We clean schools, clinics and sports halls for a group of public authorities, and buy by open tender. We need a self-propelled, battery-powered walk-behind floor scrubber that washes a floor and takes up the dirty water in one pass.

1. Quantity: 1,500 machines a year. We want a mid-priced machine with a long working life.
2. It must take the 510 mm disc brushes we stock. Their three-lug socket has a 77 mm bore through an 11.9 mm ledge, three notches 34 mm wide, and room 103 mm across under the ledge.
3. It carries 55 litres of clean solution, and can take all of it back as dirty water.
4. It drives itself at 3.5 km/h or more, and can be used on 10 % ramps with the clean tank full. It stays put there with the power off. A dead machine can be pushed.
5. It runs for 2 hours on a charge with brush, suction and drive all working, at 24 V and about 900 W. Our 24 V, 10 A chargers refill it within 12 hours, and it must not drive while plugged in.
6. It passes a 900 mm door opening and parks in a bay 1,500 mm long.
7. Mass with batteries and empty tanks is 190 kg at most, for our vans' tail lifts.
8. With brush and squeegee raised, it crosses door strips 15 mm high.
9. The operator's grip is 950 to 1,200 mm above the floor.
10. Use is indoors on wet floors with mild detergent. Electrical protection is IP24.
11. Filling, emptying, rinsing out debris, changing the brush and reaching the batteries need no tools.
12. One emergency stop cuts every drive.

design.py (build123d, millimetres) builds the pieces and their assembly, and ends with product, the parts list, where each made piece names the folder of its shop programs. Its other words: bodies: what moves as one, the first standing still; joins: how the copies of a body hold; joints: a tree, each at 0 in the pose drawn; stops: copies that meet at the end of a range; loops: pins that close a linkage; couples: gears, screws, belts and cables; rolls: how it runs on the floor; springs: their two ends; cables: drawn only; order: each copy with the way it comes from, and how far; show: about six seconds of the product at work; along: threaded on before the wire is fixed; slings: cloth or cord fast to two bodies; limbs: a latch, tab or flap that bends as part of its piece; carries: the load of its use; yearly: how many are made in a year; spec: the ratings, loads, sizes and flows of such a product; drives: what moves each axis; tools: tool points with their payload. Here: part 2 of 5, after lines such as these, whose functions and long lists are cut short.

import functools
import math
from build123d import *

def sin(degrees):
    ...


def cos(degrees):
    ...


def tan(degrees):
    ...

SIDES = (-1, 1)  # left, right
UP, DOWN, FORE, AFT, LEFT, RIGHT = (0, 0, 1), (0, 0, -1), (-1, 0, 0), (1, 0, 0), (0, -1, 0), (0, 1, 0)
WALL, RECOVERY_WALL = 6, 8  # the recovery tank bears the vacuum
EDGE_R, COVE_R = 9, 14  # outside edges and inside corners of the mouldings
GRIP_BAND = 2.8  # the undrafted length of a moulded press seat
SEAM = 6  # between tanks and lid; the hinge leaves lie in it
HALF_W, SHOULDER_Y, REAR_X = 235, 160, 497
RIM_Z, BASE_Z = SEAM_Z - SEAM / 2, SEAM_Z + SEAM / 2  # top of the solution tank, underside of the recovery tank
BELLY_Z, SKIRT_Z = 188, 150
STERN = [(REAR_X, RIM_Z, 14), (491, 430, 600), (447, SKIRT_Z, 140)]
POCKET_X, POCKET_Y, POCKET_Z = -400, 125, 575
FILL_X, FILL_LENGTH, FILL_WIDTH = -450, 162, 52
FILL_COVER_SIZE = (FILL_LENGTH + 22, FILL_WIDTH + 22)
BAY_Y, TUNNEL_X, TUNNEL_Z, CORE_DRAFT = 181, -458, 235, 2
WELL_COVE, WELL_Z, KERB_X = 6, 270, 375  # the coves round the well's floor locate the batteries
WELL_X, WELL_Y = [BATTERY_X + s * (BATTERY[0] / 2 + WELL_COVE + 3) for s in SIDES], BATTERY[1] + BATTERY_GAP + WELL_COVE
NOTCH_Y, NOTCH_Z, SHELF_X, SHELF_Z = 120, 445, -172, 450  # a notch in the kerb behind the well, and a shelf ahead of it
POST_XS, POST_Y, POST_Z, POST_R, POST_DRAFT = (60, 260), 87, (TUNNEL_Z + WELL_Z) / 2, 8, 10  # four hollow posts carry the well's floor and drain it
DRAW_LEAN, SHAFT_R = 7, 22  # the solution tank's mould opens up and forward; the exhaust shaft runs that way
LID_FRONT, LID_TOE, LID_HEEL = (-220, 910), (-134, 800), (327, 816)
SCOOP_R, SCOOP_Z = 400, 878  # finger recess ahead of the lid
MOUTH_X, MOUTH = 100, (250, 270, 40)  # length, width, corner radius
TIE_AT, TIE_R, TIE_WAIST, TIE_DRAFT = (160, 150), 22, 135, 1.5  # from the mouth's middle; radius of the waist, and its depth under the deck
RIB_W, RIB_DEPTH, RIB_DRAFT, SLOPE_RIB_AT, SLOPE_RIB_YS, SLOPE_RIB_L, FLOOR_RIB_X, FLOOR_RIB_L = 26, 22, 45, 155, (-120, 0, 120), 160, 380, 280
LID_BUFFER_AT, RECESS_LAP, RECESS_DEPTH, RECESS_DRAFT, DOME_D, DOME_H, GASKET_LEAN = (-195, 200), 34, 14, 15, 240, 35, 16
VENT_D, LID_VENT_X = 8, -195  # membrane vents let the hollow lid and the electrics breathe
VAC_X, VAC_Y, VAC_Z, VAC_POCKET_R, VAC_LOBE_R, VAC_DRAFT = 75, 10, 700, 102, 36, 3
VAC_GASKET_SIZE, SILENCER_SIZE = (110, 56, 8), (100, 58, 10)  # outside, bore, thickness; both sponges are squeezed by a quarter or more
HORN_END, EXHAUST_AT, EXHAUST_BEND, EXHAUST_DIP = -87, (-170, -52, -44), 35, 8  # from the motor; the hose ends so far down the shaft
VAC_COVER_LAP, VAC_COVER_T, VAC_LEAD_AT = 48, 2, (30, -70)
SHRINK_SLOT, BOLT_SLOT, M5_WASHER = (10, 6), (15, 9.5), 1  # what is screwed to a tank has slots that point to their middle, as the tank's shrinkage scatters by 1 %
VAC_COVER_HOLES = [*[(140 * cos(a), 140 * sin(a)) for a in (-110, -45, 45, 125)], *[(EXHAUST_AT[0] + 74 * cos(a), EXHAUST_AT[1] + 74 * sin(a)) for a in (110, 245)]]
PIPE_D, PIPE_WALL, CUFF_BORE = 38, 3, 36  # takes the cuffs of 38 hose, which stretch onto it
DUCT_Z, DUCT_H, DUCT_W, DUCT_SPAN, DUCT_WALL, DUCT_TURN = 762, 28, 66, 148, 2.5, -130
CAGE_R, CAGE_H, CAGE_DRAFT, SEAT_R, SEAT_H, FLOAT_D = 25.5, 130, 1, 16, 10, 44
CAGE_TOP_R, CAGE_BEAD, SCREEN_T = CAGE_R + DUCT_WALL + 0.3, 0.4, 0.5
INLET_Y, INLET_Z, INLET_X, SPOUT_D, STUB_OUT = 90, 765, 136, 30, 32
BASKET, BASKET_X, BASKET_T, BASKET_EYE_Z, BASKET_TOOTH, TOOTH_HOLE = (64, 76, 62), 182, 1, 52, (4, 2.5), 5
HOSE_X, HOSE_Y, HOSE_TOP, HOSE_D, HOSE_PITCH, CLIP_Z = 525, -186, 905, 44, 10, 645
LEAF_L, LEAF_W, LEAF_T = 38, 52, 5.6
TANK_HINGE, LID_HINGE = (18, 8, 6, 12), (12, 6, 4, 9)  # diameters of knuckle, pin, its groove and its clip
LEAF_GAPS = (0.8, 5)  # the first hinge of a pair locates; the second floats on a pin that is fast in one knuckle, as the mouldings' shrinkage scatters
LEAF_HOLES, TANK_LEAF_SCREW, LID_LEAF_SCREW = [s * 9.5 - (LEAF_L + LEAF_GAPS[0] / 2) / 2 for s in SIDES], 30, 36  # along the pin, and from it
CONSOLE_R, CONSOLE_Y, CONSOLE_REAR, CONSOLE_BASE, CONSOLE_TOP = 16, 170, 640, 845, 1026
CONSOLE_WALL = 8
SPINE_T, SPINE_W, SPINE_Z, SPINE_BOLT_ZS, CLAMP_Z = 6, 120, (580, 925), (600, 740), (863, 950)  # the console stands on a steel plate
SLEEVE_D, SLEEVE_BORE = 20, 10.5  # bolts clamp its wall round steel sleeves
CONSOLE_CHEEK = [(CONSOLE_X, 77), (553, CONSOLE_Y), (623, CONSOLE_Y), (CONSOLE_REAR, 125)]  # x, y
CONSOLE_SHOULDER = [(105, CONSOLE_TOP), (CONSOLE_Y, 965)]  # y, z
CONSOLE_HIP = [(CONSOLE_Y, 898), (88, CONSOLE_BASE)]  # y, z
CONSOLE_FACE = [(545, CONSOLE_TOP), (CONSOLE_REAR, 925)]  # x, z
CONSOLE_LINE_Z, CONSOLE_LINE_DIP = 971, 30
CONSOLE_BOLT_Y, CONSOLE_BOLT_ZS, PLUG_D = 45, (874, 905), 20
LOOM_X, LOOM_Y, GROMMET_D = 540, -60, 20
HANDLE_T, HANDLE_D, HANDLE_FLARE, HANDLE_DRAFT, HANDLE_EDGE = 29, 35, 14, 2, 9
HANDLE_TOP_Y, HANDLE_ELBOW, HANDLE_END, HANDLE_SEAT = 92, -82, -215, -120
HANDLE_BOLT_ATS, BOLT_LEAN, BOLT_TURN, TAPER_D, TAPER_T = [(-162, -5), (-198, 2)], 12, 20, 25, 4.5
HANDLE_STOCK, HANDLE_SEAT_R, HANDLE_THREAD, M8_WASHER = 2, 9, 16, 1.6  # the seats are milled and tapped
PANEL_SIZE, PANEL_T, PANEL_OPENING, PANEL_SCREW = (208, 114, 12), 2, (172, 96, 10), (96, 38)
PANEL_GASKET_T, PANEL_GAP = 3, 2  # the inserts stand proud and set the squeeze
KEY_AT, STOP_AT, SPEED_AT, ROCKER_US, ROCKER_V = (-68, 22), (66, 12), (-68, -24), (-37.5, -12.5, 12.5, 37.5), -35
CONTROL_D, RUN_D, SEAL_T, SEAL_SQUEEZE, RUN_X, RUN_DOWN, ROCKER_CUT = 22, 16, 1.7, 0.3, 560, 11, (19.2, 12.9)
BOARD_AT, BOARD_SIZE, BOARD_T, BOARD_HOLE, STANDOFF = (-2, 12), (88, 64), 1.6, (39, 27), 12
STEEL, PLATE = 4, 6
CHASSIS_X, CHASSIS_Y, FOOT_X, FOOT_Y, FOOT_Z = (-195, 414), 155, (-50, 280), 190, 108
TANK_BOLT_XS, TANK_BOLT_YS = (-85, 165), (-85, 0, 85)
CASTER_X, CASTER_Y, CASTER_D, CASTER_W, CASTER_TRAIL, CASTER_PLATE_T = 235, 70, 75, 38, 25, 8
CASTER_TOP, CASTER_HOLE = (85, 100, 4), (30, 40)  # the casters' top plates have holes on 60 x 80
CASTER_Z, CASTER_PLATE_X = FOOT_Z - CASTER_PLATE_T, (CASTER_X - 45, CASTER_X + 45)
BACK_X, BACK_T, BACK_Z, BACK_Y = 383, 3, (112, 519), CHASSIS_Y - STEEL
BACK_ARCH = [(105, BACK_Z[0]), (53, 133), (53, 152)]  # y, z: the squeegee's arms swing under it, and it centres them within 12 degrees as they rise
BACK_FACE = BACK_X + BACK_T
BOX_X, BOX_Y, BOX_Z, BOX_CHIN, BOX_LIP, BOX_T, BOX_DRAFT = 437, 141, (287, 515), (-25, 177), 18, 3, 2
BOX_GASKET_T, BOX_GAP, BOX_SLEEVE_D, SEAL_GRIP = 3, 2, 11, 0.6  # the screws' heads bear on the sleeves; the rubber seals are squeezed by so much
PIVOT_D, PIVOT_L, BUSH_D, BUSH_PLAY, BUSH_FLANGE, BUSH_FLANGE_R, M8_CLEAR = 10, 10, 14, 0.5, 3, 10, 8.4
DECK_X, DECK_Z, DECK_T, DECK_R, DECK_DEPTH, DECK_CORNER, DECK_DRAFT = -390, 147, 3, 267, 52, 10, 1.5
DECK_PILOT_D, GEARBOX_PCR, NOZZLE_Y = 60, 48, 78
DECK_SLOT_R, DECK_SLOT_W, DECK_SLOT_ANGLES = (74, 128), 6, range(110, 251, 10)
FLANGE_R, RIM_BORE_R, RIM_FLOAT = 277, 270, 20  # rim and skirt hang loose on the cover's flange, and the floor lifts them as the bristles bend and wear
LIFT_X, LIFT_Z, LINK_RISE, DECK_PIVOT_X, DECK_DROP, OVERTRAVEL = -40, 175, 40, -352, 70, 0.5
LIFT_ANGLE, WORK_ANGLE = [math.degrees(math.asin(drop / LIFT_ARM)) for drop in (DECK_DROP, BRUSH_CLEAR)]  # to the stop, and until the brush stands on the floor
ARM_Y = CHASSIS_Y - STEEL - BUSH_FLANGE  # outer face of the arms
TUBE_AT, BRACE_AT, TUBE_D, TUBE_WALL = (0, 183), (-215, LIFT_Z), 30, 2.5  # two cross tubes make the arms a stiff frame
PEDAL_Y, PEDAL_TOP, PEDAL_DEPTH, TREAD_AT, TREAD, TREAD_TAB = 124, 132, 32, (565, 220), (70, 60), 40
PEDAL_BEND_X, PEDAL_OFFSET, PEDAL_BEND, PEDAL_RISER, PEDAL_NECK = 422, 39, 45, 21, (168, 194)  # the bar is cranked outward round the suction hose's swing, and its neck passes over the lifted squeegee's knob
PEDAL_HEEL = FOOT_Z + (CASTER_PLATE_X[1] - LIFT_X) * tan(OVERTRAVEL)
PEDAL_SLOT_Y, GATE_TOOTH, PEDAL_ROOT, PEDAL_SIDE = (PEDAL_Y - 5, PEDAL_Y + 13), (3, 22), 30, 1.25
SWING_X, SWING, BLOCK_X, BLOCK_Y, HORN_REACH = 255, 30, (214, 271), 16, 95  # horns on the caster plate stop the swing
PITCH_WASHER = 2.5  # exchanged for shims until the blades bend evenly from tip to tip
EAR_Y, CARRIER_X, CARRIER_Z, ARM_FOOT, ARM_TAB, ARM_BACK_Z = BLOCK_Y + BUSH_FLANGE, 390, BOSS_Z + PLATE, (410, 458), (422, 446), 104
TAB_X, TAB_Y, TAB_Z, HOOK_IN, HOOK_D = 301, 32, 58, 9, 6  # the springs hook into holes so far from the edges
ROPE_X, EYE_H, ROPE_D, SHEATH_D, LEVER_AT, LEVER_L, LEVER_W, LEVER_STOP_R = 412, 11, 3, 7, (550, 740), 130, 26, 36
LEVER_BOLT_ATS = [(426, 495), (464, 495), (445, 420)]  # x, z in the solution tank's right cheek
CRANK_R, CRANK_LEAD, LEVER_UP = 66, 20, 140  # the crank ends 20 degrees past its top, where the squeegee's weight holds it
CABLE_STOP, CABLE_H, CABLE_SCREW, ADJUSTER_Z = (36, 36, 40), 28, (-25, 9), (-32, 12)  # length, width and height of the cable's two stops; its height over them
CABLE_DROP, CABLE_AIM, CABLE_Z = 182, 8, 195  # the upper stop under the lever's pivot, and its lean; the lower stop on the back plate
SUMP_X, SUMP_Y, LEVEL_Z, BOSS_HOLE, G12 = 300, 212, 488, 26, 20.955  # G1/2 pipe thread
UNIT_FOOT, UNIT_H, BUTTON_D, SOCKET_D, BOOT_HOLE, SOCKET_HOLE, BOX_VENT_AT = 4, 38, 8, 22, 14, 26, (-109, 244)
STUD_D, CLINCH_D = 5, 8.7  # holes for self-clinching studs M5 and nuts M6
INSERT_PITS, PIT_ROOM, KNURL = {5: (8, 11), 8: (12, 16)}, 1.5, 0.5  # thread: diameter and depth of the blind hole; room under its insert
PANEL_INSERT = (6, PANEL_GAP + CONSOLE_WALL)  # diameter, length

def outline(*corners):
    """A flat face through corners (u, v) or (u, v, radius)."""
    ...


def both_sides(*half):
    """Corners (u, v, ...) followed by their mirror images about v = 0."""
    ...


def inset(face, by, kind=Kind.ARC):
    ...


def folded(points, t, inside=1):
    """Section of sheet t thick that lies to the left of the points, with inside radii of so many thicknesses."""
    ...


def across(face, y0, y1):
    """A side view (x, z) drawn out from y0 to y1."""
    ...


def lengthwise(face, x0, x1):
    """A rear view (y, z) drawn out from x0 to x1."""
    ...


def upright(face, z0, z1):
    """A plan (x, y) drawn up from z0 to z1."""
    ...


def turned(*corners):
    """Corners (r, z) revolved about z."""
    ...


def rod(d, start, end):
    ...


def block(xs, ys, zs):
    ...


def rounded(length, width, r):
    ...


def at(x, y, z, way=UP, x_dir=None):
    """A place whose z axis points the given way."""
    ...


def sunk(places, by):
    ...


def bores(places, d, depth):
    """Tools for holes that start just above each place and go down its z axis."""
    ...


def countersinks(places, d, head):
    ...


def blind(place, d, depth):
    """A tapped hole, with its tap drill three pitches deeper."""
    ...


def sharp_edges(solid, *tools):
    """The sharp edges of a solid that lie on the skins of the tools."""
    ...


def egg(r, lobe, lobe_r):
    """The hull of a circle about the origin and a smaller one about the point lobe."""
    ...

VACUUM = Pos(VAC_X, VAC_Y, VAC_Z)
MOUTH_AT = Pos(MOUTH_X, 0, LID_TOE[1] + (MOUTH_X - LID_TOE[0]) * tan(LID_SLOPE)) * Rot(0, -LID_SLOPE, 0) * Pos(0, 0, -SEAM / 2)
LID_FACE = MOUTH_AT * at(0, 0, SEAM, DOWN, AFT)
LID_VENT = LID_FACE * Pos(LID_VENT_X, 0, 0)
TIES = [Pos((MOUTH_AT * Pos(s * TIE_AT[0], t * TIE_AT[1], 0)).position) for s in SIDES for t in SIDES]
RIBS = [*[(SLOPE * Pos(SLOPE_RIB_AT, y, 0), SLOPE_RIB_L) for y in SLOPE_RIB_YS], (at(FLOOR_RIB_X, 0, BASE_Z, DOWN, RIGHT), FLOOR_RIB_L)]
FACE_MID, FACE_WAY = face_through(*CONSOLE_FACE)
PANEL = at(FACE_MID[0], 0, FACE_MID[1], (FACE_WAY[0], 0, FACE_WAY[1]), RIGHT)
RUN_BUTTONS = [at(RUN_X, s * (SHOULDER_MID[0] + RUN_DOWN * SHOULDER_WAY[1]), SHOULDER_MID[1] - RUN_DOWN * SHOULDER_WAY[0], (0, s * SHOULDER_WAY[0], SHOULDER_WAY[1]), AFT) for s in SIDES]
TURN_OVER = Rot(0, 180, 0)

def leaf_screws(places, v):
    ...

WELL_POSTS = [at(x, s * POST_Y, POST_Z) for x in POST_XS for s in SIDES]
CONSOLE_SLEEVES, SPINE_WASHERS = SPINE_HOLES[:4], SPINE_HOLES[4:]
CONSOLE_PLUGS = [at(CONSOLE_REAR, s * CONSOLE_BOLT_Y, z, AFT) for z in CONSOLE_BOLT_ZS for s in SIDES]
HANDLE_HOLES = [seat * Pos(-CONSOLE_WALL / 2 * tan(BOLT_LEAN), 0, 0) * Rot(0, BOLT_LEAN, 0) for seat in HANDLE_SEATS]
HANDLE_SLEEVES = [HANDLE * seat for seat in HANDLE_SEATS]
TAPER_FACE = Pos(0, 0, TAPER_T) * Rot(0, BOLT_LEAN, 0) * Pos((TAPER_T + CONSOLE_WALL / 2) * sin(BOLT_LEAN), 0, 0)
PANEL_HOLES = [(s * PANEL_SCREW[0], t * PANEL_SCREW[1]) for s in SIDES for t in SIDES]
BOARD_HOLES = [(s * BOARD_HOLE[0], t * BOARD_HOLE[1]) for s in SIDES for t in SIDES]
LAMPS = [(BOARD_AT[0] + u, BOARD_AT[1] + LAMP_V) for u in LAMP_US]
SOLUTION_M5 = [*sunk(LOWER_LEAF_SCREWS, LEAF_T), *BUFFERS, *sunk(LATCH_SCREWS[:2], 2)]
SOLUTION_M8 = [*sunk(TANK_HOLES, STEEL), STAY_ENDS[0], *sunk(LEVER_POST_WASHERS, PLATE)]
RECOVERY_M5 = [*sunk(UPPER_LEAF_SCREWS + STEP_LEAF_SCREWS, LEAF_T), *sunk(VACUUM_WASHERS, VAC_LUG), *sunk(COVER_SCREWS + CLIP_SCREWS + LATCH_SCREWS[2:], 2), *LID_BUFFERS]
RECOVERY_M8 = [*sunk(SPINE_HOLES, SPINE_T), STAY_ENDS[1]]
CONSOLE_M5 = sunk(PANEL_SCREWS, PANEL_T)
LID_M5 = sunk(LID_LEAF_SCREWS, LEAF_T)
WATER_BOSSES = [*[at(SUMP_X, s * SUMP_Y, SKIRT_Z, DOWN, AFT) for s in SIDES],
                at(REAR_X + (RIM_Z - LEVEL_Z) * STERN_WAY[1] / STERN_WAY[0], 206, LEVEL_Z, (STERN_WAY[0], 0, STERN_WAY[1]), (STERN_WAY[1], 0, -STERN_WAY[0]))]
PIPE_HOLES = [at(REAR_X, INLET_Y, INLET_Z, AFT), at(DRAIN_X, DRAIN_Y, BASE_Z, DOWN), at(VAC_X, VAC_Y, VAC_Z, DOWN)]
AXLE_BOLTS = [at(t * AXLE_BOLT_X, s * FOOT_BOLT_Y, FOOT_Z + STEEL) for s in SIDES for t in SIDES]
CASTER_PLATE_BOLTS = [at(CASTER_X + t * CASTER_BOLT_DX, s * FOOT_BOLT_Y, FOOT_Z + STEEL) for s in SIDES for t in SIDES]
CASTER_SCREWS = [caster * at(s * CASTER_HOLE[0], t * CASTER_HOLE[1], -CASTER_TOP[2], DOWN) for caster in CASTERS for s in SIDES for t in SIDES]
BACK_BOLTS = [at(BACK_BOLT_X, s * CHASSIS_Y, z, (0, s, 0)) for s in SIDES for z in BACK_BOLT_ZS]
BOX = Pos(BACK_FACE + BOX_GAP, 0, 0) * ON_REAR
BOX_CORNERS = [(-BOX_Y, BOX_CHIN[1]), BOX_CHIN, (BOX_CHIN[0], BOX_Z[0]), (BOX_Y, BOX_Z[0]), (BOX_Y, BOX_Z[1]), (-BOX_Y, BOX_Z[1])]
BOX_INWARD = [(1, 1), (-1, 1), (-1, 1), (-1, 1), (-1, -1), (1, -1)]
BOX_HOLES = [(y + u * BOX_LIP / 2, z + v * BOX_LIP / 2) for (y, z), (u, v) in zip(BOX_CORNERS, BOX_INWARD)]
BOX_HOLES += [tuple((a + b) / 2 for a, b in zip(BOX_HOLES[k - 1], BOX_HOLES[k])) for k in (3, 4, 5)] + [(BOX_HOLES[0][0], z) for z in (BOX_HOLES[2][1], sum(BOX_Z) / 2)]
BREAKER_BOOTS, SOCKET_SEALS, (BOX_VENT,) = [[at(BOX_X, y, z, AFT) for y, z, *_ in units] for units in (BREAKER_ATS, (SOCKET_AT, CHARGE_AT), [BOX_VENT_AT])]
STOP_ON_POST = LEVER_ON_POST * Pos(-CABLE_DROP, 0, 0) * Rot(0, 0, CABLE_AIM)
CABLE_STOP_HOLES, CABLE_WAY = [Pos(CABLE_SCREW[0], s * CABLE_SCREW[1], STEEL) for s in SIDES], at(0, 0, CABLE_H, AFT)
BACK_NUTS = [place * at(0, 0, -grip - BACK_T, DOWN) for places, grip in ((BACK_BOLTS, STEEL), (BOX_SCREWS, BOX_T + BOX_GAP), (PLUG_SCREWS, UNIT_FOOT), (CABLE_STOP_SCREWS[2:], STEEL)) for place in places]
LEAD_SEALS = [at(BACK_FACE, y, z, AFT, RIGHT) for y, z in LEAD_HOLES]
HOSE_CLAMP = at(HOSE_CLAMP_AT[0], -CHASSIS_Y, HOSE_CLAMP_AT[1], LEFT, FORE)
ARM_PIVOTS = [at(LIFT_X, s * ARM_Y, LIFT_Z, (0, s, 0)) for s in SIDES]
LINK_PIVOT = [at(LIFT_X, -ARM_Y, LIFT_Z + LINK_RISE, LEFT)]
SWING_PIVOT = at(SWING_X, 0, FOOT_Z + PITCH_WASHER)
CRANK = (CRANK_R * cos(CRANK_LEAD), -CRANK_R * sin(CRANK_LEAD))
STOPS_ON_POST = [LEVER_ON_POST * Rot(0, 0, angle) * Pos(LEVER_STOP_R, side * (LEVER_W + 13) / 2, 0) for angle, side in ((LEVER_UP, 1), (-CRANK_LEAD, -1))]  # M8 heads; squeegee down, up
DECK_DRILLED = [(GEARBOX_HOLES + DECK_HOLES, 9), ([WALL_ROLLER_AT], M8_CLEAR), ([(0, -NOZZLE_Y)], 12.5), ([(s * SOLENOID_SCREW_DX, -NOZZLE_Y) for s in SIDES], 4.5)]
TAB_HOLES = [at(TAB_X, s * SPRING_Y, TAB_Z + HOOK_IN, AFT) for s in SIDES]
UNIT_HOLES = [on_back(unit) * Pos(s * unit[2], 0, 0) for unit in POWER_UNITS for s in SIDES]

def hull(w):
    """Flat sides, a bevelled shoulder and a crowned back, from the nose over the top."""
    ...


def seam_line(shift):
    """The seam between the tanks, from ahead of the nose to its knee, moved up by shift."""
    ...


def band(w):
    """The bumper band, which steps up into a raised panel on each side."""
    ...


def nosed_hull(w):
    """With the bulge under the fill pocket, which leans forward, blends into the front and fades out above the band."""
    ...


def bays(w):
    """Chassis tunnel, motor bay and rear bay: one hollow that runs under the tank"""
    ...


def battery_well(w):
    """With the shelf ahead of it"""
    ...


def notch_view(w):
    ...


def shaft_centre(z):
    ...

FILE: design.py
def exhaust_shaft(w):
    """The vacuum motor's wet air falls through it, and leaves under the chassis"""
    return Solid.make_loft([Wire.make_circle(SHAFT_R + w + abs(z - POST_Z) * tan(CORE_DRAFT), Plane(shaft_centre(z))) for z in (TUNNEL_Z - 10, POST_Z, SHELF_Z + 10)], ruled=True)


def insert_pits(w, m5, m8=()):
    """Blind holes for the heat-set inserts. Pins form them, which are drawn before the mould opens, and the wall closes over each in a boss, a little thicker there"""
    tools, cover = [], w and w + 0.5
    for places, (d, length) in ((m5, INSERT_PITS[5]), (m8, INSERT_PITS[8])):
        r, tip = d / 2 + cover, min(d / 4 + 1, length - w - 0.2)
        foot = [(r + 1.2, 1), (r + 1.2, 0.3 - w), (r, -w - 1.2)] if 0 < w < length - tip - 1.5 else [(r, 1)]
        tools += [place * turned((0, 1), *foot, (r, -length - cover, cover + tip), (0, -length - cover)) for place in places]
    return tools


def fill_pocket(w):
    tool = block((POCKET_X - 200, POCKET_X + w), (-POCKET_Y - w, POCKET_Y + w), (POCKET_Z - w, POCKET_Z + 300))
    return tool.fillet(EDGE_R + 1 + w, [e for e in tool.edges() if e.center().X > POCKET_X - 150 and e.center().Z < POCKET_Z + 250])


def well_posts(w):
    """Two cones meet at each waist, one from each half of the mould"""
    r = POST_R + w / cos(POST_DRAFT)
    return [place * turned((0, 30), (r + 30 * tan(POST_DRAFT), 30), (r, 0), (r + 30 * tan(POST_DRAFT), -30), (0, -30)) for place in WELL_POSTS]


def solution_view():
    return outline(*seam_line(-SEAM / 2), *STERN, (95, SKIRT_Z, 25), (48, BELLY_Z, 60), (-620, BELLY_Z))


@functools.cache
def solution_body(w):
    limit = across(inset(solution_view(), w), -300, 300)
    hollows = [fill_pocket(w), bays(w), battery_well(w), lengthwise(notch_view(w), WELL_X[1] - 20, KERB_X + 20), exhaust_shaft(w), *well_posts(w)]
    body = (nosed_hull(w).fuse(*band(w)) & limit).solid().cut(*hollows).solid()
    return body.fillet(EDGE_R - 0.95 * w, sharp_edges(body, limit, *hollows)).cut(*insert_pits(w, SOLUTION_M5, SOLUTION_M8)).solid()


def lid_seat(w):
    """The lid's place, to the middle of the seam, made smaller by w."""
    view = outline((2 * LID_FRONT[0] - LID_TOE[0], 2 * LID_FRONT[1] - LID_TOE[1]), (*LID_TOE, 22), (*LID_HEEL, 24), (LID_HEEL[0], 1030))
    return across(inset(view, w), -300, 300)


def pocket_plan(by):
    """Round the vacuum motor and its exhaust hose."""
    return egg(VAC_POCKET_R + by, EXHAUST_AT[:2], VAC_LOBE_R + by)


def vacuum_pocket(w):
    tool = Solid.make_loft([Pos(0, 0, z) * pocket_plan(w + (w - z) * tan(VAC_DRAFT)).outer_wire() for z in (-200, w)], ruled=True)
    return VACUUM * tool.fillet(EDGE_R + 1 + w, tool.faces().sort_by(Axis.Z)[-1].edges())


def ties(w):
    """Two cones meet at each waist, one from each half of the mould"""
    reach = TIE_WAIST + 30
    return [place * Pos(0, 0, -TIE_WAIST) * turned((0, reach), *[(TIE_R + w + abs(z) * tan(TIE_DRAFT), z) for z in (reach, 0, -reach)], (0, -reach)) for place in TIES]


def dent(length, width, r, depth, draft, w):
    """A hollow under z = 0 with a floor of that size, made larger by w."""
    rims = [Pos(0, 0, z) * rounded(length + 2 * by, width + 2 * by, r + by).outer_wire() for z in (-depth - w, 5) for by in [w / cos(draft) + (z + depth) * tan(draft)]]
    tool = Solid.make_loft(rims, ruled=True)
    return tool.fillet(EDGE_R + w, tool.faces().sort_by(Axis.Z)[0].edges())


def ribs(w):
    """They stop short of the walls, so that the water drains past them"""
    return [place * dent(length, RIB_W, RIB_W / 2 - 2, RIB_DEPTH, RIB_DRAFT, w) for place, length in RIBS]


def lid_recess(w):
    """A flat land for the gasket round a dome"""
    (length, width, r), ball = MOUTH, (DOME_D ** 2 / 4 + DOME_H ** 2) / (2 * DOME_H)
    dome = Pos(0, 0, ball - RECESS_DEPTH - DOME_H) * Solid.make_sphere(ball + w) & block((-length, length), (-width, width), (-100, -RECESS_DEPTH))
    return LID_FACE * dent(length + 2 * RECESS_LAP, width + 2 * RECESS_LAP, r + RECESS_LAP, RECESS_DEPTH, RECESS_DRAFT, w).fuse(dome.solid()).solid()


@functools.cache
def recovery_body(w):
    view = outline(*seam_line(SEAM / 2), (REAR_X, BASE_Z, 14), (REAR_X, 1000), (-600, 1000))
    limit, seat = across(inset(view, w), -300, 300), lid_seat(-SEAM / 2 - w)
    hollows = [seat, vacuum_pocket(w), *ties(w), *ribs(w)]
    scoop = rod(2 * (SCOOP_R + w), (-300, 0, SCOOP_Z + SCOOP_R), (LID_TOE[0], 0, SCOOP_Z + SCOOP_R))
    body = (hull(w) & limit).solid().cut(*hollows, scoop).solid()
    return body.fillet(EDGE_R - 0.8 * w, sharp_edges(body, limit, *hollows)).cut(*insert_pits(w, RECOVERY_M5, RECOVERY_M8)).solid()


@functools.cache
def lid_body(w):
    limit, recess = lid_seat(SEAM / 2 + w), lid_recess(w)
    body = (hull(w) & limit).solid().cut(recess).solid()
    return body.fillet(EDGE_R - w, sharp_edges(body, limit, recess)).cut(*insert_pits(w, LID_M5)).solid()


@functools.cache
def console_body(w):
    """A faceted pod with all its edges rounded."""
    r = CONSOLE_R
    plan = outline(*both_sides(*CONSOLE_CHEEK))
    rear = outline(*[(y, z) for z, y in both_sides(*[(z, y) for y, z in (*CONSOLE_SHOULDER, *CONSOLE_HIP)])])
    side = outline((REAR_X - 20, CONSOLE_TOP + 20), (CONSOLE_FACE[0][0] - 20 * FACE_WAY[1] / FACE_WAY[0], CONSOLE_TOP + 20),
                   (CONSOLE_REAR + 50 * FACE_WAY[1] / FACE_WAY[0], CONSOLE_FACE[1][1] - 50), (CONSOLE_REAR + 40, 700), (REAR_X - 20, 700))
    core = upright(inset(plan, r), 700, 1100) & lengthwise(inset(rear, r), 400, 700)
    core = (core.solid() & across(inset(side, r), -200, 200)).solid().clean()
    return core.offset_3d([], r - w, kind=Kind.ARC)


def console_skin(w):
    """A V-shaped line runs across the pod's front and dips over its cheeks; the wall follows it."""
    (x0, y0), (x1, y1), r = *CONSOLE_CHEEK[:2], CONSOLE_R
    turn = math.degrees(math.atan2(x1 - x0, y1 - y0))
    sections = []
    for a, run, dip, deep in ((0, 0, 0, 2), (turn / 2, 0, 0, 2), (turn, 0, 0, 2), (turn, 14, 1, 2), (turn, 30, 8, 2), (turn, 60, CONSOLE_LINE_DIP, 1.6), (turn, 68, CONSOLE_LINE_DIP + 6, -0.6)):
        out = Vector(-cos(a), sin(a), 0)
        tip = Vector(x0 + r + run * sin(a), y0 - r * tan(turn / 2) + run * cos(a), CONSOLE_LINE_Z - dip) + out * (r - deep - 1.03 * w)
        sections.append([tip, tip + out * 3 + Vector(0, 0, 8), tip + out * 3 - Vector(0, 0, 8)])
    sections = [[Vector(p.X, -p.Y, p.Z) for p in corners] for corners in sections[::-1]] + sections
    return console_body(w).cut(Solid.make_loft([Wire.make_polygon(corners) for corners in sections], ruled=True)).solid()


@functools.cache
def handle_casting():
    """The loop lies in its own xy plane, which is the parting; its ends thicken toward the operator."""
    y, half, high = CONSOLE_Y - HANDLE_STOCK + HANDLE_T / 2, HANDLE_D / 2, HANDLE_D / 2 + HANDLE_FLARE + 2
    slope = math.degrees(math.atan2(-HANDLE_ELBOW, y - HANDLE_TOP_Y))

    def edge(by):
        return both_sides((HANDLE_END + HANDLE_T / 2 - abs(by), y + by, abs(by) - 3), (HANDLE_ELBOW + by * tan(45 - slope / 2), y + by, 45 + by), (by, HANDLE_TOP_Y + by * tan(slope / 2), 40 + by))

    def plan(z):
        by = HANDLE_T / 2 - abs(z) * tan(HANDLE_DRAFT)
        return Pos(0, 0, z) * outline(*[(u, v, r) for v, u, r in (*edge(by), *edge(-by)[::-1])]).outer_wire()

    limit = lengthwise(outline((60, -half), (60, half), (HANDLE_SEAT, half, 200), (HANDLE_END - 20, half + HANDLE_FLARE), (HANDLE_END - 20, -half)), -300, 300)
    loop = (Solid.make_loft([plan(-high), plan(0), plan(high)], ruled=True) & limit).solid()
    return loop.fillet(HANDLE_EDGE, sharp_edges(loop, limit))


# ================================================================ made pieces: body
def make_solution_tank():
    with BuildPart() as tank:
        add(solution_body(0))
        add(solution_body(WALL), mode=Mode.SUBTRACT)
        with BuildSketch(Plane.XY.offset(POCKET_Z + 1)):
            with Locations((FILL_X, 0)):
                SlotOverall(FILL_LENGTH, FILL_WIDTH, rotation=90)
        extrude(amount=-WALL - 3, mode=Mode.SUBTRACT)
        add(bores(WATER_BOSSES, BOSS_HOLE, WALL + 2), mode=Mode.SUBTRACT)
    return tank.part


def make_recovery_tank():
    with BuildPart() as tank:
        add(recovery_body(0))
        add(recovery_body(RECOVERY_WALL), mode=Mode.SUBTRACT)
        with BuildSketch(Plane(MOUTH_AT).offset(1)):
            RectangleRounded(*MOUTH)
        extrude(amount=-RECOVERY_WALL - 3, mode=Mode.SUBTRACT)
        add(bores(PIPE_HOLES, PIPE_D, RECOVERY_WALL + 2), mode=Mode.SUBTRACT)
    return tank.part


def make_lid():
    with BuildPart() as lid:
        add(lid_body(0))
        add(lid_body(WALL), mode=Mode.SUBTRACT)
        add(bores([LID_VENT], VENT_D, WALL + 2), mode=Mode.SUBTRACT)
    return lid.part


CONSOLE_HOLES = [([place * TURN_OVER for place in CONSOLE_SLEEVES + HANDLE_SLEEVES], SLEEVE_D), (CONSOLE_PLUGS, PLUG_D), (RUN_BUTTONS, RUN_D + 0.2),
                 (sunk(CONSOLE_M5, PANEL_GAP), PANEL_INSERT[0]), ([at(LOOM_X, LOOM_Y, CONSOLE_BASE, DOWN)], GROMMET_D)]  # places, diameter


def make_console():
    with BuildPart() as pod:
        add(console_skin(0))
        add(console_skin(CONSOLE_WALL), mode=Mode.SUBTRACT)
        with BuildSketch(Plane(PANEL).offset(1)):
            RectangleRounded(*PANEL_OPENING)
        extrude(amount=-CONSOLE_WALL - 3, mode=Mode.SUBTRACT)
        add([tool for places, d in CONSOLE_HOLES for tool in bores(places, d, CONSOLE_WALL + 2)], mode=Mode.SUBTRACT)
    return pod.part


def make_handle_washer():
    """A taper washer"""
    with BuildPart() as taper:
        with BuildSketch():
            Circle(TAPER_D / 2)
        extrude(amount=2 * TAPER_T)
        split(bisect_by=Plane(TAPER_FACE), keep=Keep.BOTTOM)
        add(bores([TAPER_FACE], 9, 2 * TAPER_T), mode=Mode.SUBTRACT)
    return taper.part


def bolt_slots(points, middle):
    """Slots for M8 that point to the middle, so that a tank may shrink more or less"""
    return [Pos(u, v) * Rot(0, 0, math.degrees(math.atan2(v - middle[1], u - middle[0]))) * rounded(*BOLT_SLOT, BOLT_SLOT[1] / 2) for u, v in points]


def bolt_plate(zs, t, slot_zs=()):
    """A plate in rear view (y, z) for the console's bolts"""
    with BuildPart() as plate:
        with BuildSketch():
            with Locations((0, sum(zs) / 2)):
                RectangleRounded(SPINE_W, zs[1] - zs[0], 10)
            with Locations(*[(s * CONSOLE_BOLT_Y, z) for z in CONSOLE_BOLT_ZS for s in SIDES]):
                Circle(BOLT_SLOT[1] / 2, mode=Mode.SUBTRACT)
            for slot in bolt_slots([(s * CONSOLE_BOLT_Y, z) for z in slot_zs for s in SIDES], (0, sum(CONSOLE_BOLT_ZS) / 2)):
                add(slot, mode=Mode.SUBTRACT)
        extrude(amount=t)
    return plate.part


def make_spine_plate():
    return bolt_plate(SPINE_Z, SPINE_T, SPINE_BOLT_ZS)


def make_clamp_plate():
    return bolt_plate(CLAMP_Z, STEEL)


def make_loop_handle():
    with BuildPart() as handle:
        add(handle_casting())
        with BuildSketch():  # the two seats, milled flat
            with Locations((0, HANDLE_SEAT)):
                RectangleRounded(2 * CONSOLE_Y, 120, HANDLE_SEAT_R, align=(Align.CENTER, Align.MAX))
        extrude(amount=40, both=True, mode=Mode.SUBTRACT)
        add([blind(hole, 8, HANDLE_THREAD) for hole in HANDLE_HOLES], mode=Mode.SUBTRACT)
    return handle.part


def make_control_panel():
    with BuildPart() as panel:
        with BuildSketch():
            RectangleRounded(*PANEL_SIZE)
            standoffs = [(BOARD_AT[0] + u, BOARD_AT[1] + v) for u, v in BOARD_HOLES]
            for points, d in (([KEY_AT, STOP_AT, SPEED_AT], CONTROL_D + 0.3), (LAMPS, 3), (standoffs, 4.2), (PANEL_HOLES, 5.5)):
                with Locations(*points):
                    Circle(d / 2, mode=Mode.SUBTRACT)
            with Locations(*[(u, ROCKER_V) for u in ROCKER_US]):
                Rectangle(*ROCKER_CUT, mode=Mode.SUBTRACT)
        extrude(amount=PANEL_T)
    return panel.part


def make_panel_gasket():
    with BuildPart() as gasket:
        with BuildSketch():
            RectangleRounded(*PANEL_SIZE)
            RectangleRounded(*PANEL_OPENING, mode=Mode.SUBTRACT)
            with Locations(*PANEL_HOLES):
                Circle(PANEL_INSERT[0] / 2, mode=Mode.SUBTRACT)
        extrude(amount=PANEL_GASKET_T)
    return gasket.part


def make_panel_board():
    with BuildPart() as board:
        with BuildSketch():
            Rectangle(*BOARD_SIZE)
            with Locations(*BOARD_HOLES):
                Circle(1.6, mode=Mode.SUBTRACT)
        extrude(amount=BOARD_T)
    return board.part


def hinge_section(knuckle, *_):
    """The extruded section (y, z): a knuckle and its leaf."""
    with BuildSketch() as section:
        Circle(knuckle / 2)
        add(outline((0, -SEAM / 2), (LEAF_W, -SEAM / 2, 1), (LEAF_W, LEAF_T - SEAM / 2, 1), (0, LEAF_T - SEAM / 2)))
    return section.face()


LEAF_X, PIN_PLAY, LEAF_HOLE, LEAF_SINK = (-LEAF_L, -LEAF_GAPS[0] / 2), 0.2, 5.8, 11.2  # the holes are ISO 273 coarse


def hinge_leaf(screw, knuckle, pin, *_):
    with BuildPart() as leaf:
        add(lengthwise(hinge_section(knuckle), *LEAF_X))
        Cylinder((pin + PIN_PLAY) / 2, 3 * LEAF_L, rotation=(0, 90, 0), mode=Mode.SUBTRACT)
        holes = leaf_screws([Location()], screw)
        add(bores(holes, LEAF_HOLE, LEAF_T + 1) + countersinks(holes, LEAF_HOLE, LEAF_SINK), mode=Mode.SUBTRACT)
    return leaf.part


def make_tank_hinge_leaf():
    return hinge_leaf(TANK_LEAF_SCREW, *TANK_HINGE)


def make_lid_hinge_leaf():
    return hinge_leaf(LID_LEAF_SCREW, *LID_HINGE)


def make_fill_cover():
    """A flat cover with a plug rim below and a grip on top."""
    with BuildPart() as cover:
        with BuildSketch():
            SlotOverall(*FILL_COVER_SIZE, rotation=90)
        extrude(amount=3, taper=3)
        with BuildSketch():
            SlotOverall(FILL_LENGTH - 1, FILL_WIDTH - 1, rotation=90)
        extrude(amount=-8, taper=1)
        with BuildSketch(Plane.XY.offset(-8)):
            SlotOverall(FILL_LENGTH - 5, FILL_WIDTH - 5, rotation=90)
        extrude(amount=8, taper=1, mode=Mode.SUBTRACT)
        with BuildSketch(Plane.XY.offset(3)):
            SlotOverall(110, 3, rotation=90)
        extrude(amount=7, taper=2)
        with Locations((15, 0, 0)):  # vent
            Cylinder(1.5, 10, mode=Mode.SUBTRACT)
    return cover.part


# ================================================================ made pieces: vacuum and recovery
INLET_L, STUB_L, STANDPIPE_L = REAR_X + STUB_OUT - INLET_X, STUB_OUT + RECOVERY_WALL, DUCT_Z - VAC_Z
# Along the inlet pipe, whose x axis points up: its spout, and a hole for each of the basket's teeth.
SPOUT = at(-PIPE_D / 2, 0, BASKET_X - INLET_X, FORE)
TOOTH_HOLES = [at(PIPE_D / 2, 0, BASKET_X - INLET_X + s * (BASKET[0] - BASKET_T) / 2, AFT) for s in SIDES]


def pipe(length):
    with BuildPart() as tube:
        with BuildSketch():
            Circle(PIPE_D / 2)
            Circle(PIPE_D / 2 - PIPE_WALL, mode=Mode.SUBTRACT)
        extrude(amount=length)
    return tube.part


def make_inlet_pipe():
    """Its end is plugged, and a spout in its underside turns the water down into the basket."""
    with BuildPart() as tube:
        add(pipe(INLET_L))
        add(bores([SPOUT], SPOUT_D, PIPE_D / 2) + bores(TOOTH_HOLES, TOOTH_HOLE, PIPE_WALL + 1), mode=Mode.SUBTRACT)
    return tube.part


def make_drain_stub():
    return pipe(STUB_L)


def make_standpipe():
    return pipe(STANDPIPE_L)


def duct_plan(by):
    with BuildSketch() as plan:
        SlotCenterPoint((0, DUCT_SPAN / 2), (0, 0), DUCT_W - 2 * by)
    return plan.face()


def make_air_duct():
    """A tray from the float's seat to the standpipe."""
    w, r = DUCT_WALL, PIPE_D / 2
    with BuildPart() as duct:
        extrude(Pos(0, 0, DUCT_H) * duct_plan(0), amount=-DUCT_H, taper=1)
        extrude(Pos(0, 0, DUCT_H) * duct_plan(w), amount=w - DUCT_H, taper=1, mode=Mode.SUBTRACT)
        add(turned((r, 0), (r, -GRIP_BAND), (r + 0.1, -11), (r + 0.6, -12), (r + w - 0.3, -12), (r + w, 0)))  # socket for the standpipe
        Cylinder(SEAT_R, 3 * w, mode=Mode.SUBTRACT)
        with Locations((0, DUCT_SPAN, 0)):
            add(turned((SEAT_R - 0.4, w), (SEAT_R, -SEAT_H), (SEAT_R + 2, -SEAT_H), (SEAT_R + 2.2, 0), (SEAT_R + 2.2, w)))
            add(turned((CAGE_R - 2.2, 0), (CAGE_R - 2, -7), (CAGE_R - 0.5, -7), (CAGE_R + CAGE_BEAD, -4.4), (CAGE_R + CAGE_BEAD, -3.8), (CAGE_R, -GRIP_BAND), (CAGE_R, 0)))  # the cage snaps over this spigot
            Cylinder(SEAT_R - 0.4, 3 * w, mode=Mode.SUBTRACT)
    return duct.part


def make_duct_cover():
    with BuildPart() as cover:
        extrude(duct_plan(0), amount=DUCT_WALL, taper=2)
        extrude(duct_plan(DUCT_WALL + 0.2), amount=-3, taper=2)  # a lip locates it for welding
        extrude(Pos(0, 0, -3) * duct_plan(DUCT_WALL + 2), amount=3, taper=2, mode=Mode.SUBTRACT)
    return cover.part


def cage_room():
    floor = DUCT_WALL - CAGE_H
    return turned((0, 0), (CAGE_R, 0), (CAGE_R, -GRIP_BAND), (CAGE_R + CAGE_BEAD + 0.05, -3.8), (CAGE_R + CAGE_BEAD + 0.05, -4.6), (CAGE_R - 0.1, -7),
                  (CAGE_R + (floor + GRIP_BAND) * tan(CAGE_DRAFT), floor), (0, floor))


def cage_windows():
    with BuildSketch(Plane.XY.offset(-CAGE_H)) as plan:
        with PolarLocations(CAGE_R + 5, 4, 45):
            Rectangle(28, 28)
    return [extrude(face, amount=CAGE_H - 12, taper=3.5) for face in plan.faces()]


def make_float_cage():
    """It pulls off with its ball and screen, for rinsing."""
    with BuildPart() as cage:
        add(turned((0, 0), (CAGE_TOP_R, 0), (CAGE_TOP_R - CAGE_H * tan(CAGE_DRAFT), -CAGE_H), (0, -CAGE_H)))
        add([cage_room(), *cage_windows()], mode=Mode.SUBTRACT)
    return cage.part


def make_debris_basket():
    """A slotted tray that hangs by its two tall walls on the inlet pipe. A tooth in each eye drops into the pipe; it is lifted before it slides off."""
    length, width, height = BASKET
    t, gap = BASKET_T, 3
    with BuildPart() as basket:
        add(across(folded([(-length / 2, BASKET_EYE_Z + 24), (-length / 2, 0), (length / 2, 0), (length / 2, BASKET_EYE_Z + 24)], t), gap - width / 2, width / 2 - gap))
        add(lengthwise(folded([(-width / 2, height), (-width / 2, 0), (width / 2, 0), (width / 2, height)], t), gap - length / 2, length / 2 - gap))
        with BuildSketch(Plane.YZ.offset(-length)):
            SlotCenterPoint((0, BASKET_EYE_Z - 2), (0, BASKET_EYE_Z), PIPE_D + 0.4)
            with Locations((0, BASKET_EYE_Z + PIPE_D / 2)):
                Rectangle(BASKET_TOOTH[0], 2 * BASKET_TOOTH[1], mode=Mode.SUBTRACT)
        extrude(amount=2 * length, mode=Mode.SUBTRACT)
        with BuildSketch():
            with GridLocations(8, 1, 6, 1):
                SlotOverall(52, 3, rotation=90)
        extrude(amount=t, mode=Mode.SUBTRACT)
        with BuildSketch(Plane.XZ):
            with Locations((0, height / 2)), GridLocations(8, 1, 6, 1):
                SlotOverall(44, 3, rotation=90)
        extrude(amount=width, both=True, mode=Mode.SUBTRACT)
    return basket.part


def sponge_ring(d, bore, t):
    with BuildPart() as ring:
        with BuildSketch():
            Circle(d / 2)
            Circle(bore / 2, mode=Mode.SUBTRACT)
        extrude(amount=t)
    return ring.part


def make_vacuum_gasket():
    return sponge_ring(*VAC_GASKET_SIZE)


def make_vacuum_cover():
    """Dry cooling air comes in under the motor's end and leaves by the half ring of slots; the wet air has its own hose."""
    with BuildPart() as cover:
        with BuildSketch():
            add(pocket_plan(VAC_COVER_LAP))
            middle = sum((Vector(hole) for hole in VAC_COVER_HOLES), Vector()) / len(VAC_COVER_HOLES)
            for x, y in VAC_COVER_HOLES:
                with Locations((x, y)):
                    SlotOverall(*SHRINK_SLOT, rotation=math.degrees(math.atan2(y - middle.Y, x - middle.X)), mode=Mode.SUBTRACT)
            for y, length in ((-20, 36), (-10, 50), (0, 54), (10, 50), (20, 36)):
                with Locations((0, y)):
                    SlotOverall(length, 7, mode=Mode.SUBTRACT)
            with PolarLocations(82, 9, -30, 180):
                SlotOverall(30, 8, mode=Mode.SUBTRACT)
            for centre, d in ((VAC_LEAD_AT, GROMMET_D), (EXHAUST_AT[:2], HOSE_D + 0.5)):
                with Locations(centre):
                    Circle(d / 2, mode=Mode.SUBTRACT)
        extrude(amount=VAC_COVER_T)
    return cover.part


def make_silencer_pad():
    """A ring between cover and motor, which keeps the cooling air's inlet from its outlet."""
    return sponge_ring(*SILENCER_SIZE)

# ================================================================ made pieces: chassis
def make_chassis():
    """A hat section; its feet carry the transaxle and the caster plate, and two ears the back plate."""
    hat = [(-FOOT_Y, FOOT_Z), (STEEL - CHASSIS_Y, FOOT_Z), (STEEL - CHASSIS_Y, TUNNEL_Z - STEEL)]
    side = outline((CHASSIS_X[0], 240), (CHASSIS_X[0], 205, 10), (-95, 152, 30), (FOOT_X[0], 152, 8), (FOOT_X[0], 100), (FOOT_X[1], 100), (FOOT_X[1], 128, 6), (CHASSIS_X[1], 128, 6),
                   (CHASSIS_X[1], TUNNEL_Z - 15, 6), (BACK_X - 2, TUNNEL_Z - 15, 3), (BACK_X - 2, 240))
    with BuildPart() as chassis:
        add(lengthwise(folded([*hat, *[(-y, z) for y, z in hat[::-1]]], STEEL), *CHASSIS_X))
        add(across(side, -200, 200), mode=Mode.INTERSECT)
        add([upright(slot, TUNNEL_Z - STEEL, TUNNEL_Z) for slot in bolt_slots([(x, y) for x in TANK_BOLT_XS for y in TANK_BOLT_YS], (sum(TANK_BOLT_XS) / 2, 0))], mode=Mode.SUBTRACT)
        for places, d in (([*AXLE_BOLTS, *CASTER_PLATE_BOLTS, HOSE_CLAMP], 9.5), ([at(*shaft_centre(TUNNEL_Z))], 2 * SHAFT_R + 6), (BACK_BOLTS, 7),
                          (sunk(WELL_POSTS, POST_Z - TUNNEL_Z), 3 * POST_R), (sunk(ARM_PIVOTS + LINK_PIVOT, -BUSH_FLANGE - STEEL), BUSH_D)):
            add(bores(places, d, STEEL + 1), mode=Mode.SUBTRACT)
    return chassis.part


def swung(along, beside):
    """Where a point of the squeegee's arm lies at full swing."""
    return SWING_X + along * cos(SWING) - beside * sin(SWING), along * sin(SWING) + beside * cos(SWING)


def make_caster_plate():
    """A cross member that carries the squeegee's swing pin. Two horns stop the swing, and a tab takes the springs."""
    t, (front, rear), flank = CASTER_PLATE_T, CASTER_PLATE_X, EAR_Y + PLATE
    root, tip, back = swung((rear - SWING_X + flank * sin(SWING)) / cos(SWING), flank), swung(HORN_REACH, flank), swung(HORN_REACH, flank + 24)
    with BuildPart() as plate:
        add(upright(outline(*both_sides((front, FOOT_Y, 6), (rear, FOOT_Y, 6), (rear, back[1], 4), (*back, 8), (*tip, 4), (*root, 4), (rear, TAB_Y, 3), (rear + 3.5, TAB_Y))), CASTER_Z, FOOT_Z))
        add(across(folded([(rear, CASTER_Z), (TAB_X - t, CASTER_Z), (TAB_X - t, TAB_Z)], t, 1.5), -TAB_Y, TAB_Y))
        for places, d in ((sunk(CASTER_PLATE_BOLTS, STEEL), 8), (sunk(CASTER_SCREWS, CASTER_TOP[2]), 8), (sunk([SWING_PIVOT], PITCH_WASHER), 12), (TAB_HOLES, HOOK_D)):
            add(bores(places, d, t + 1), mode=Mode.SUBTRACT)
    return plate.part


def make_back_plate():
    """A channel behind the kerb, with the power electrics in it. The tooth in its slot holds the deck up, and the slot's top is the deck's lower stop."""
    (mouth, throat, crown), (inner, outer), (land, ramp), tip = BACK_ARCH, PEDAL_SLOT_Y, GATE_TOOTH, PEDAL_Y + PLATE / 2
    pedal_stop = LIFT_Z + (BACK_FACE - LIFT_X) * tan(LIFT_ANGLE) - (LIFT_Z - PEDAL_TOP) / cos(LIFT_ANGLE)
    gate = outline((inner, 0), (outer, 0), (outer, pedal_stop, 1.5), (inner, pedal_stop, 1.5), (inner, PEDAL_TOP + ramp, 5), (tip, PEDAL_TOP + land, 3), (tip, PEDAL_TOP, 0.5), (inner, PEDAL_TOP, 1.5))
    arch = outline(*[(y, z, r) for z, y, r in both_sides((0, mouth[0], 0), (*mouth[::-1], 0), (*throat[::-1], 6), (*crown[::-1], 6))])
    with BuildPart() as plate:
        add(upright(folded([(CHASSIS_X[1], BACK_Y), (BACK_X, BACK_Y), (BACK_X, -BACK_Y), (CHASSIS_X[1], -BACK_Y)], BACK_T), *BACK_Z))
        add([lengthwise(window, BACK_X - 1, BACK_FACE + 1) for window in (gate, arch)], mode=Mode.SUBTRACT)
        for places, d in ((BACK_NUTS, CLINCH_D), (UNIT_HOLES, STUD_D), (LEAD_SEALS, GROMMET_D)):
            add(bores(places, d, BACK_T + 1), mode=Mode.SUBTRACT)
    return plate.part


def box_corners(by):
    """The outline (y, z, radius) of the electrics' cover, so far inside its flange's edge."""
    convex, concave = (3 * BOX_LIP / 2 + 4 - by, by - BOX_LIP / 2) if by else (BOX_LIP / 2, 3)
    return [(y + u * by, z + v * by, concave if (y, z) == (BOX_CHIN[0], BOX_Z[0]) else convex) for (y, z), (u, v) in zip(BOX_CORNERS, BOX_INWARD)]


def box_tub(w):
    """Its outside at w = 0, and the room in it at w = BOX_T."""
    high = BOX_X - BACK_FACE - BOX_GAP - w
    tub = Solid.make_loft([Pos(0, 0, z) * outline(*box_corners(BOX_LIP + w + z * tan(BOX_DRAFT))).outer_wire() for z in (0, high)], ruled=True)
    return tub.fillet(1.5 * BOX_T - w, tub.faces().sort_by(Axis.Z)[-1].edges())


def make_electrics_cover():
    """A flanged tub in rear view (y, z). The sockets and the breakers' buttons reach through it in rubber seals."""
    tub = box_tub(0)
    with BuildPart() as cover:
        with BuildSketch():
            add(outline(*box_corners(0)))
            with Locations(*BOX_HOLES):
                Circle(BOX_SLEEVE_D / 2, mode=Mode.SUBTRACT)
        extrude(amount=BOX_T)
        add(tub)
        fillet([e for e in cover.edges().filter_by_position(Axis.Z, BOX_T - 0.01, BOX_T + 0.01) if tub.distance_to(e @ 0.5) < 0.01], BOX_T / 2)
        add(box_tub(BOX_T), mode=Mode.SUBTRACT)
        for places, d in ((BREAKER_BOOTS, BOOT_HOLE), (SOCKET_SEALS, SOCKET_HOLE), ([BOX_VENT], VENT_D)):
            add(bores([BOX.inverse() * place for place in places], d, BOX_T + 1), mode=Mode.SUBTRACT)
    return cover.part


def make_electrics_gasket():
    with BuildPart() as gasket:
        with BuildSketch():
            add(outline(*box_corners(0)))
            add(outline(*box_corners(BOX_LIP + BOX_T)), mode=Mode.SUBTRACT)
            with Locations(*BOX_HOLES):
                Circle(BOX_SLEEVE_D / 2, mode=Mode.SUBTRACT)
        extrude(amount=BOX_GASKET_T)
    return gasket.part


# ================================================================ made pieces: deck lift; flat pieces are drawn in side view (x, z)
def flat_bar(shape, holes):
    with BuildPart() as bar:
        with BuildSketch():
            add(shape)
            for point, d in holes:
                with Locations(point):
                    Circle(d / 2, mode=Mode.SUBTRACT)
        extrude(amount=PLATE)
    return bar.part


def make_lift_arm():
    boss = [(BRACE_AT[0] + dx, LIFT_Z - dz, 15) for dx, dz in ((-32, 15), (-12, 22), (12, 22), (32, 15))]
    shape = outline((DECK_PIVOT_X - 14, LIFT_Z - 14, 13), *boss, (TUBE_AT[0] + 24, LIFT_Z - 17, 15), (TUBE_AT[0] + 24, LIFT_Z + 32, 20), (LIFT_X + 24, LIFT_Z + 32, 15),
                    (LIFT_X + 6, LIFT_Z + 17, 20), *[(x, 2 * LIFT_Z - z, r) for x, z, r in boss[::-1]], (DECK_PIVOT_X - 14, LIFT_Z + 14, 13))
    return flat_bar(shape, [((DECK_PIVOT_X, LIFT_Z), BUSH_D), ((LIFT_X, LIFT_Z), M8_CLEAR), (TUBE_AT, TUBE_D + 0.3), (BRACE_AT, TUBE_D + 0.3)])


def make_level_link():
    with BuildSketch() as shape:
        SlotCenterPoint(((LIFT_X + DECK_PIVOT_X) / 2, LIFT_Z + LINK_RISE), (LIFT_X, LIFT_Z + LINK_RISE), 24)
    return flat_bar(shape.face(), [((DECK_PIVOT_X, LIFT_Z + LINK_RISE), BUSH_D), ((LIFT_X, LIFT_Z + LINK_RISE), M8_CLEAR)])


def make_lift_tube():
    with BuildPart() as tube:
        Cylinder(TUBE_D / 2, 2 * ARM_Y - 4)
        Cylinder(TUBE_D / 2 - TUBE_WALL, 2 * ARM_Y, mode=Mode.SUBTRACT)
    return tube.part


def make_pedal_bar():
    """Its heel meets the caster plate just after it has passed the tooth. It rises to its neck between the two bends."""
    (x, z), (neck, nape), low, heel = TUBE_AT, PEDAL_NECK, PEDAL_TOP - PEDAL_DEPTH, CASTER_PLATE_X[1]
    end, top, knee, wrist = TREAD_AT[0] + TREAD[0] / 2 - 8, TREAD_AT[1], PEDAL_BEND_X, PEDAL_BEND_X + PEDAL_OFFSET / tan(PEDAL_BEND)
    tab = [(TREAD_AT[0] + s * TREAD_TAB / 2, top + rise) for s, rise in ((1, 0), (1, STEEL), (-1, STEEL), (-1, 0))]  # locates the tread
    side = outline((x - 24, z + 24, 22), (x - 24, z - 24, 22), (x + 20, z - 24, 40), (heel - 40, PEDAL_HEEL + 14, 20), (heel - 20, PEDAL_HEEL, 10), (heel + 15, PEDAL_HEEL, 30), (heel + 55, low, 30),
                   (knee - 22, low, 8), (knee - 10, low + 14, 3), (knee + 24, low + 14), (knee + 24, neck), (wrist + 20, neck, 20), (wrist + 65, top - 23, 20), (end, top - 18, 8), (end, top), *tab,
                   (wrist + 48, top, 20), (wrist + 14, nape, 10), (knee - 11, nape, 5), (BACK_FACE + 8, PEDAL_TOP, 6), (heel + 70, PEDAL_TOP, 200), (x + 20, z + 24, 40))
    relief = outline((4, low), (4, low + 14), (PEDAL_RISER, low + 25, 6), (PEDAL_RISER, neck, 10), (40, neck), (40, low))
    with BuildPart() as bar:
        add(across(folded([(x - 24, 0), (knee, 0), (wrist, -PEDAL_OFFSET), (end, -PEDAL_OFFSET)], PLATE), low, top + STEEL))
        add(upright(side, -PEDAL_OFFSET, PLATE), mode=Mode.INTERSECT)
        add([Pos(knee, 0, 0) * Rot(0, PEDAL_BEND, 0) * upright(relief, -1, PLATE + 1), rod(TUBE_D + 0.3, (x, z, 0), (x, z, PLATE))], mode=Mode.SUBTRACT)
    return bar.part


def make_pedal_tread():
    with BuildPart() as tread:
        with BuildSketch():
            RectangleRounded(*TREAD, 10)
            Rectangle(TREAD_TAB + 0.3, PLATE + 0.3, mode=Mode.SUBTRACT)
            with GridLocations(18, 36, 3, 2):
                Circle(4, mode=Mode.SUBTRACT)
        extrude(amount=STEEL)
    return tread.part


def make_squeegee_lever():
    """A handle along x, with a crank for the rope; its two straight edges meet the stops."""
    half, lead = LEVER_W / 2, Rot(0, 0, -CRANK_LEAD)
    with BuildSketch() as shape:
        SlotCenterPoint((LEVER_L / 2, 0), (0, 0), LEVER_W)
        add(lead * outline((0, -half), (CRANK_R + half, -half, half - 1), (CRANK_R + half, 2 * half), (0, 0)))
        fillet(shape.vertices().sort_by_distance((CRANK_R + half, -half, 0))[0], 10)  # where the crank runs into the handle
    return flat_bar(shape.face(), [((0, 0), BUSH_D), (CRANK, 5), ((LEVER_L, 0), 6)])


# In the post's own frame: places on its right face, and their threads.
LEVER_POST_THREADS = [(STOPS_ON_POST, 8), (sunk([STOP_ON_POST * hole for hole in CABLE_STOP_HOLES], STEEL), 6)]


def make_lever_post():
    """It is bolted inside the solution tank's right cheek, and rises behind the recovery tank, which tilts past it."""
    (x, z), ((front, top), _, (middle, low)), margin, sill = LEVER_AT, LEVER_BOLT_ATS, 16, LEVER_AT[1] - CABLE_DROP - CABLE_STOP[0] - 8
    shape = outline((front - margin, top + margin, 10), (front - margin, top - margin, 20), (middle - margin, low - margin, 12), (middle + margin, low - margin, 12), (REAR_X, top - 25, 30), (x + 22, sill, 15),
                    (x + 22, z + 14, 20), (x - 22, z + 40, 20), (REAR_X + 10, z + 40, 10), (REAR_X + 10, z - 10, 30), (x - 26, z - 45, 30), (x - 26, sill + 60, 60), (REAR_X - 5, top + margin, 15))
    threads = [((place.position.X, place.position.Y), d) for places, d in LEVER_POST_THREADS for place in places]
    return flat_bar(shape, [(LEVER_AT, M8_CLEAR), *threads, *[(hole, 10) for hole in LEVER_BOLT_ATS]])


def make_cable_stop():
    """An angle that takes the thrust of the Bowden cable's sheath."""
    length, width, height = CABLE_STOP
    with BuildPart() as stop:
        add(across(folded([(-length, 0), (0, 0), (0, height)], STEEL), -width / 2, width / 2))
        add(lengthwise(outline((-width / 2, 0), (width / 2, 0), (width / 2, height, 12), (-width / 2, height, 12)), -length, 0), mode=Mode.INTERSECT)
        add(bores(CABLE_STOP_HOLES, 6.6, STEEL + 1) + bores([CABLE_WAY], M8_CLEAR, STEEL + 1), mode=Mode.SUBTRACT)
    return stop.part


def make_pivot_bush():
    bore, r, low, high = PIVOT_D / 2 + 0.1, BUSH_D / 2 + 0.04, BUSH_PLAY, PIVOT_L - BUSH_PLAY
    with BuildPart() as bush:
        add(turned((bore + 0.4, low), (BUSH_FLANGE_R, low), (BUSH_FLANGE_R, BUSH_FLANGE), (r, BUSH_FLANGE), (r, high - 0.6), (r - 0.4, high), (bore + 0.3, high), (bore, high - 0.4), (bore, low + 0.4)))
    return bush.part


# ================================================================ made pieces: deck; the origin is the middle of the cover's top
def deck_wall(z):
    """Outside radius of the cover's wall."""
    return DECK_R - z * tan(DECK_DRAFT)


def make_deck_cover():
    """Its lower edge is turned out to a flange that carries the rim"""
    t, step, ledge = DECK_T, DECK_T / cos(DECK_DRAFT), DECK_T - DECK_DEPTH
    with BuildPart() as cover:
        add(turned((DECK_PILOT_D / 2, 0), (DECK_R, 0, DECK_CORNER), (deck_wall(ledge), ledge, t), (FLANGE_R, ledge), (FLANGE_R, -DECK_DEPTH), (deck_wall(-DECK_DEPTH) - step, -DECK_DEPTH, 2 * t),
                   (deck_wall(-t) - step, -t, DECK_CORNER - t), (DECK_PILOT_D / 2, -t)))
        with BuildSketch():
            for angle in DECK_SLOT_ANGLES:
                SlotCenterPoint(*[(r * cos(angle), r * sin(angle)) for r in (sum(DECK_SLOT_R) / 2, DECK_SLOT_R[0])], DECK_SLOT_W)
            for points, d in DECK_DRILLED:
                with Locations(*points):
                    Circle(d / 2)
        extrude(amount=-t, mode=Mode.SUBTRACT)
    return cover.part
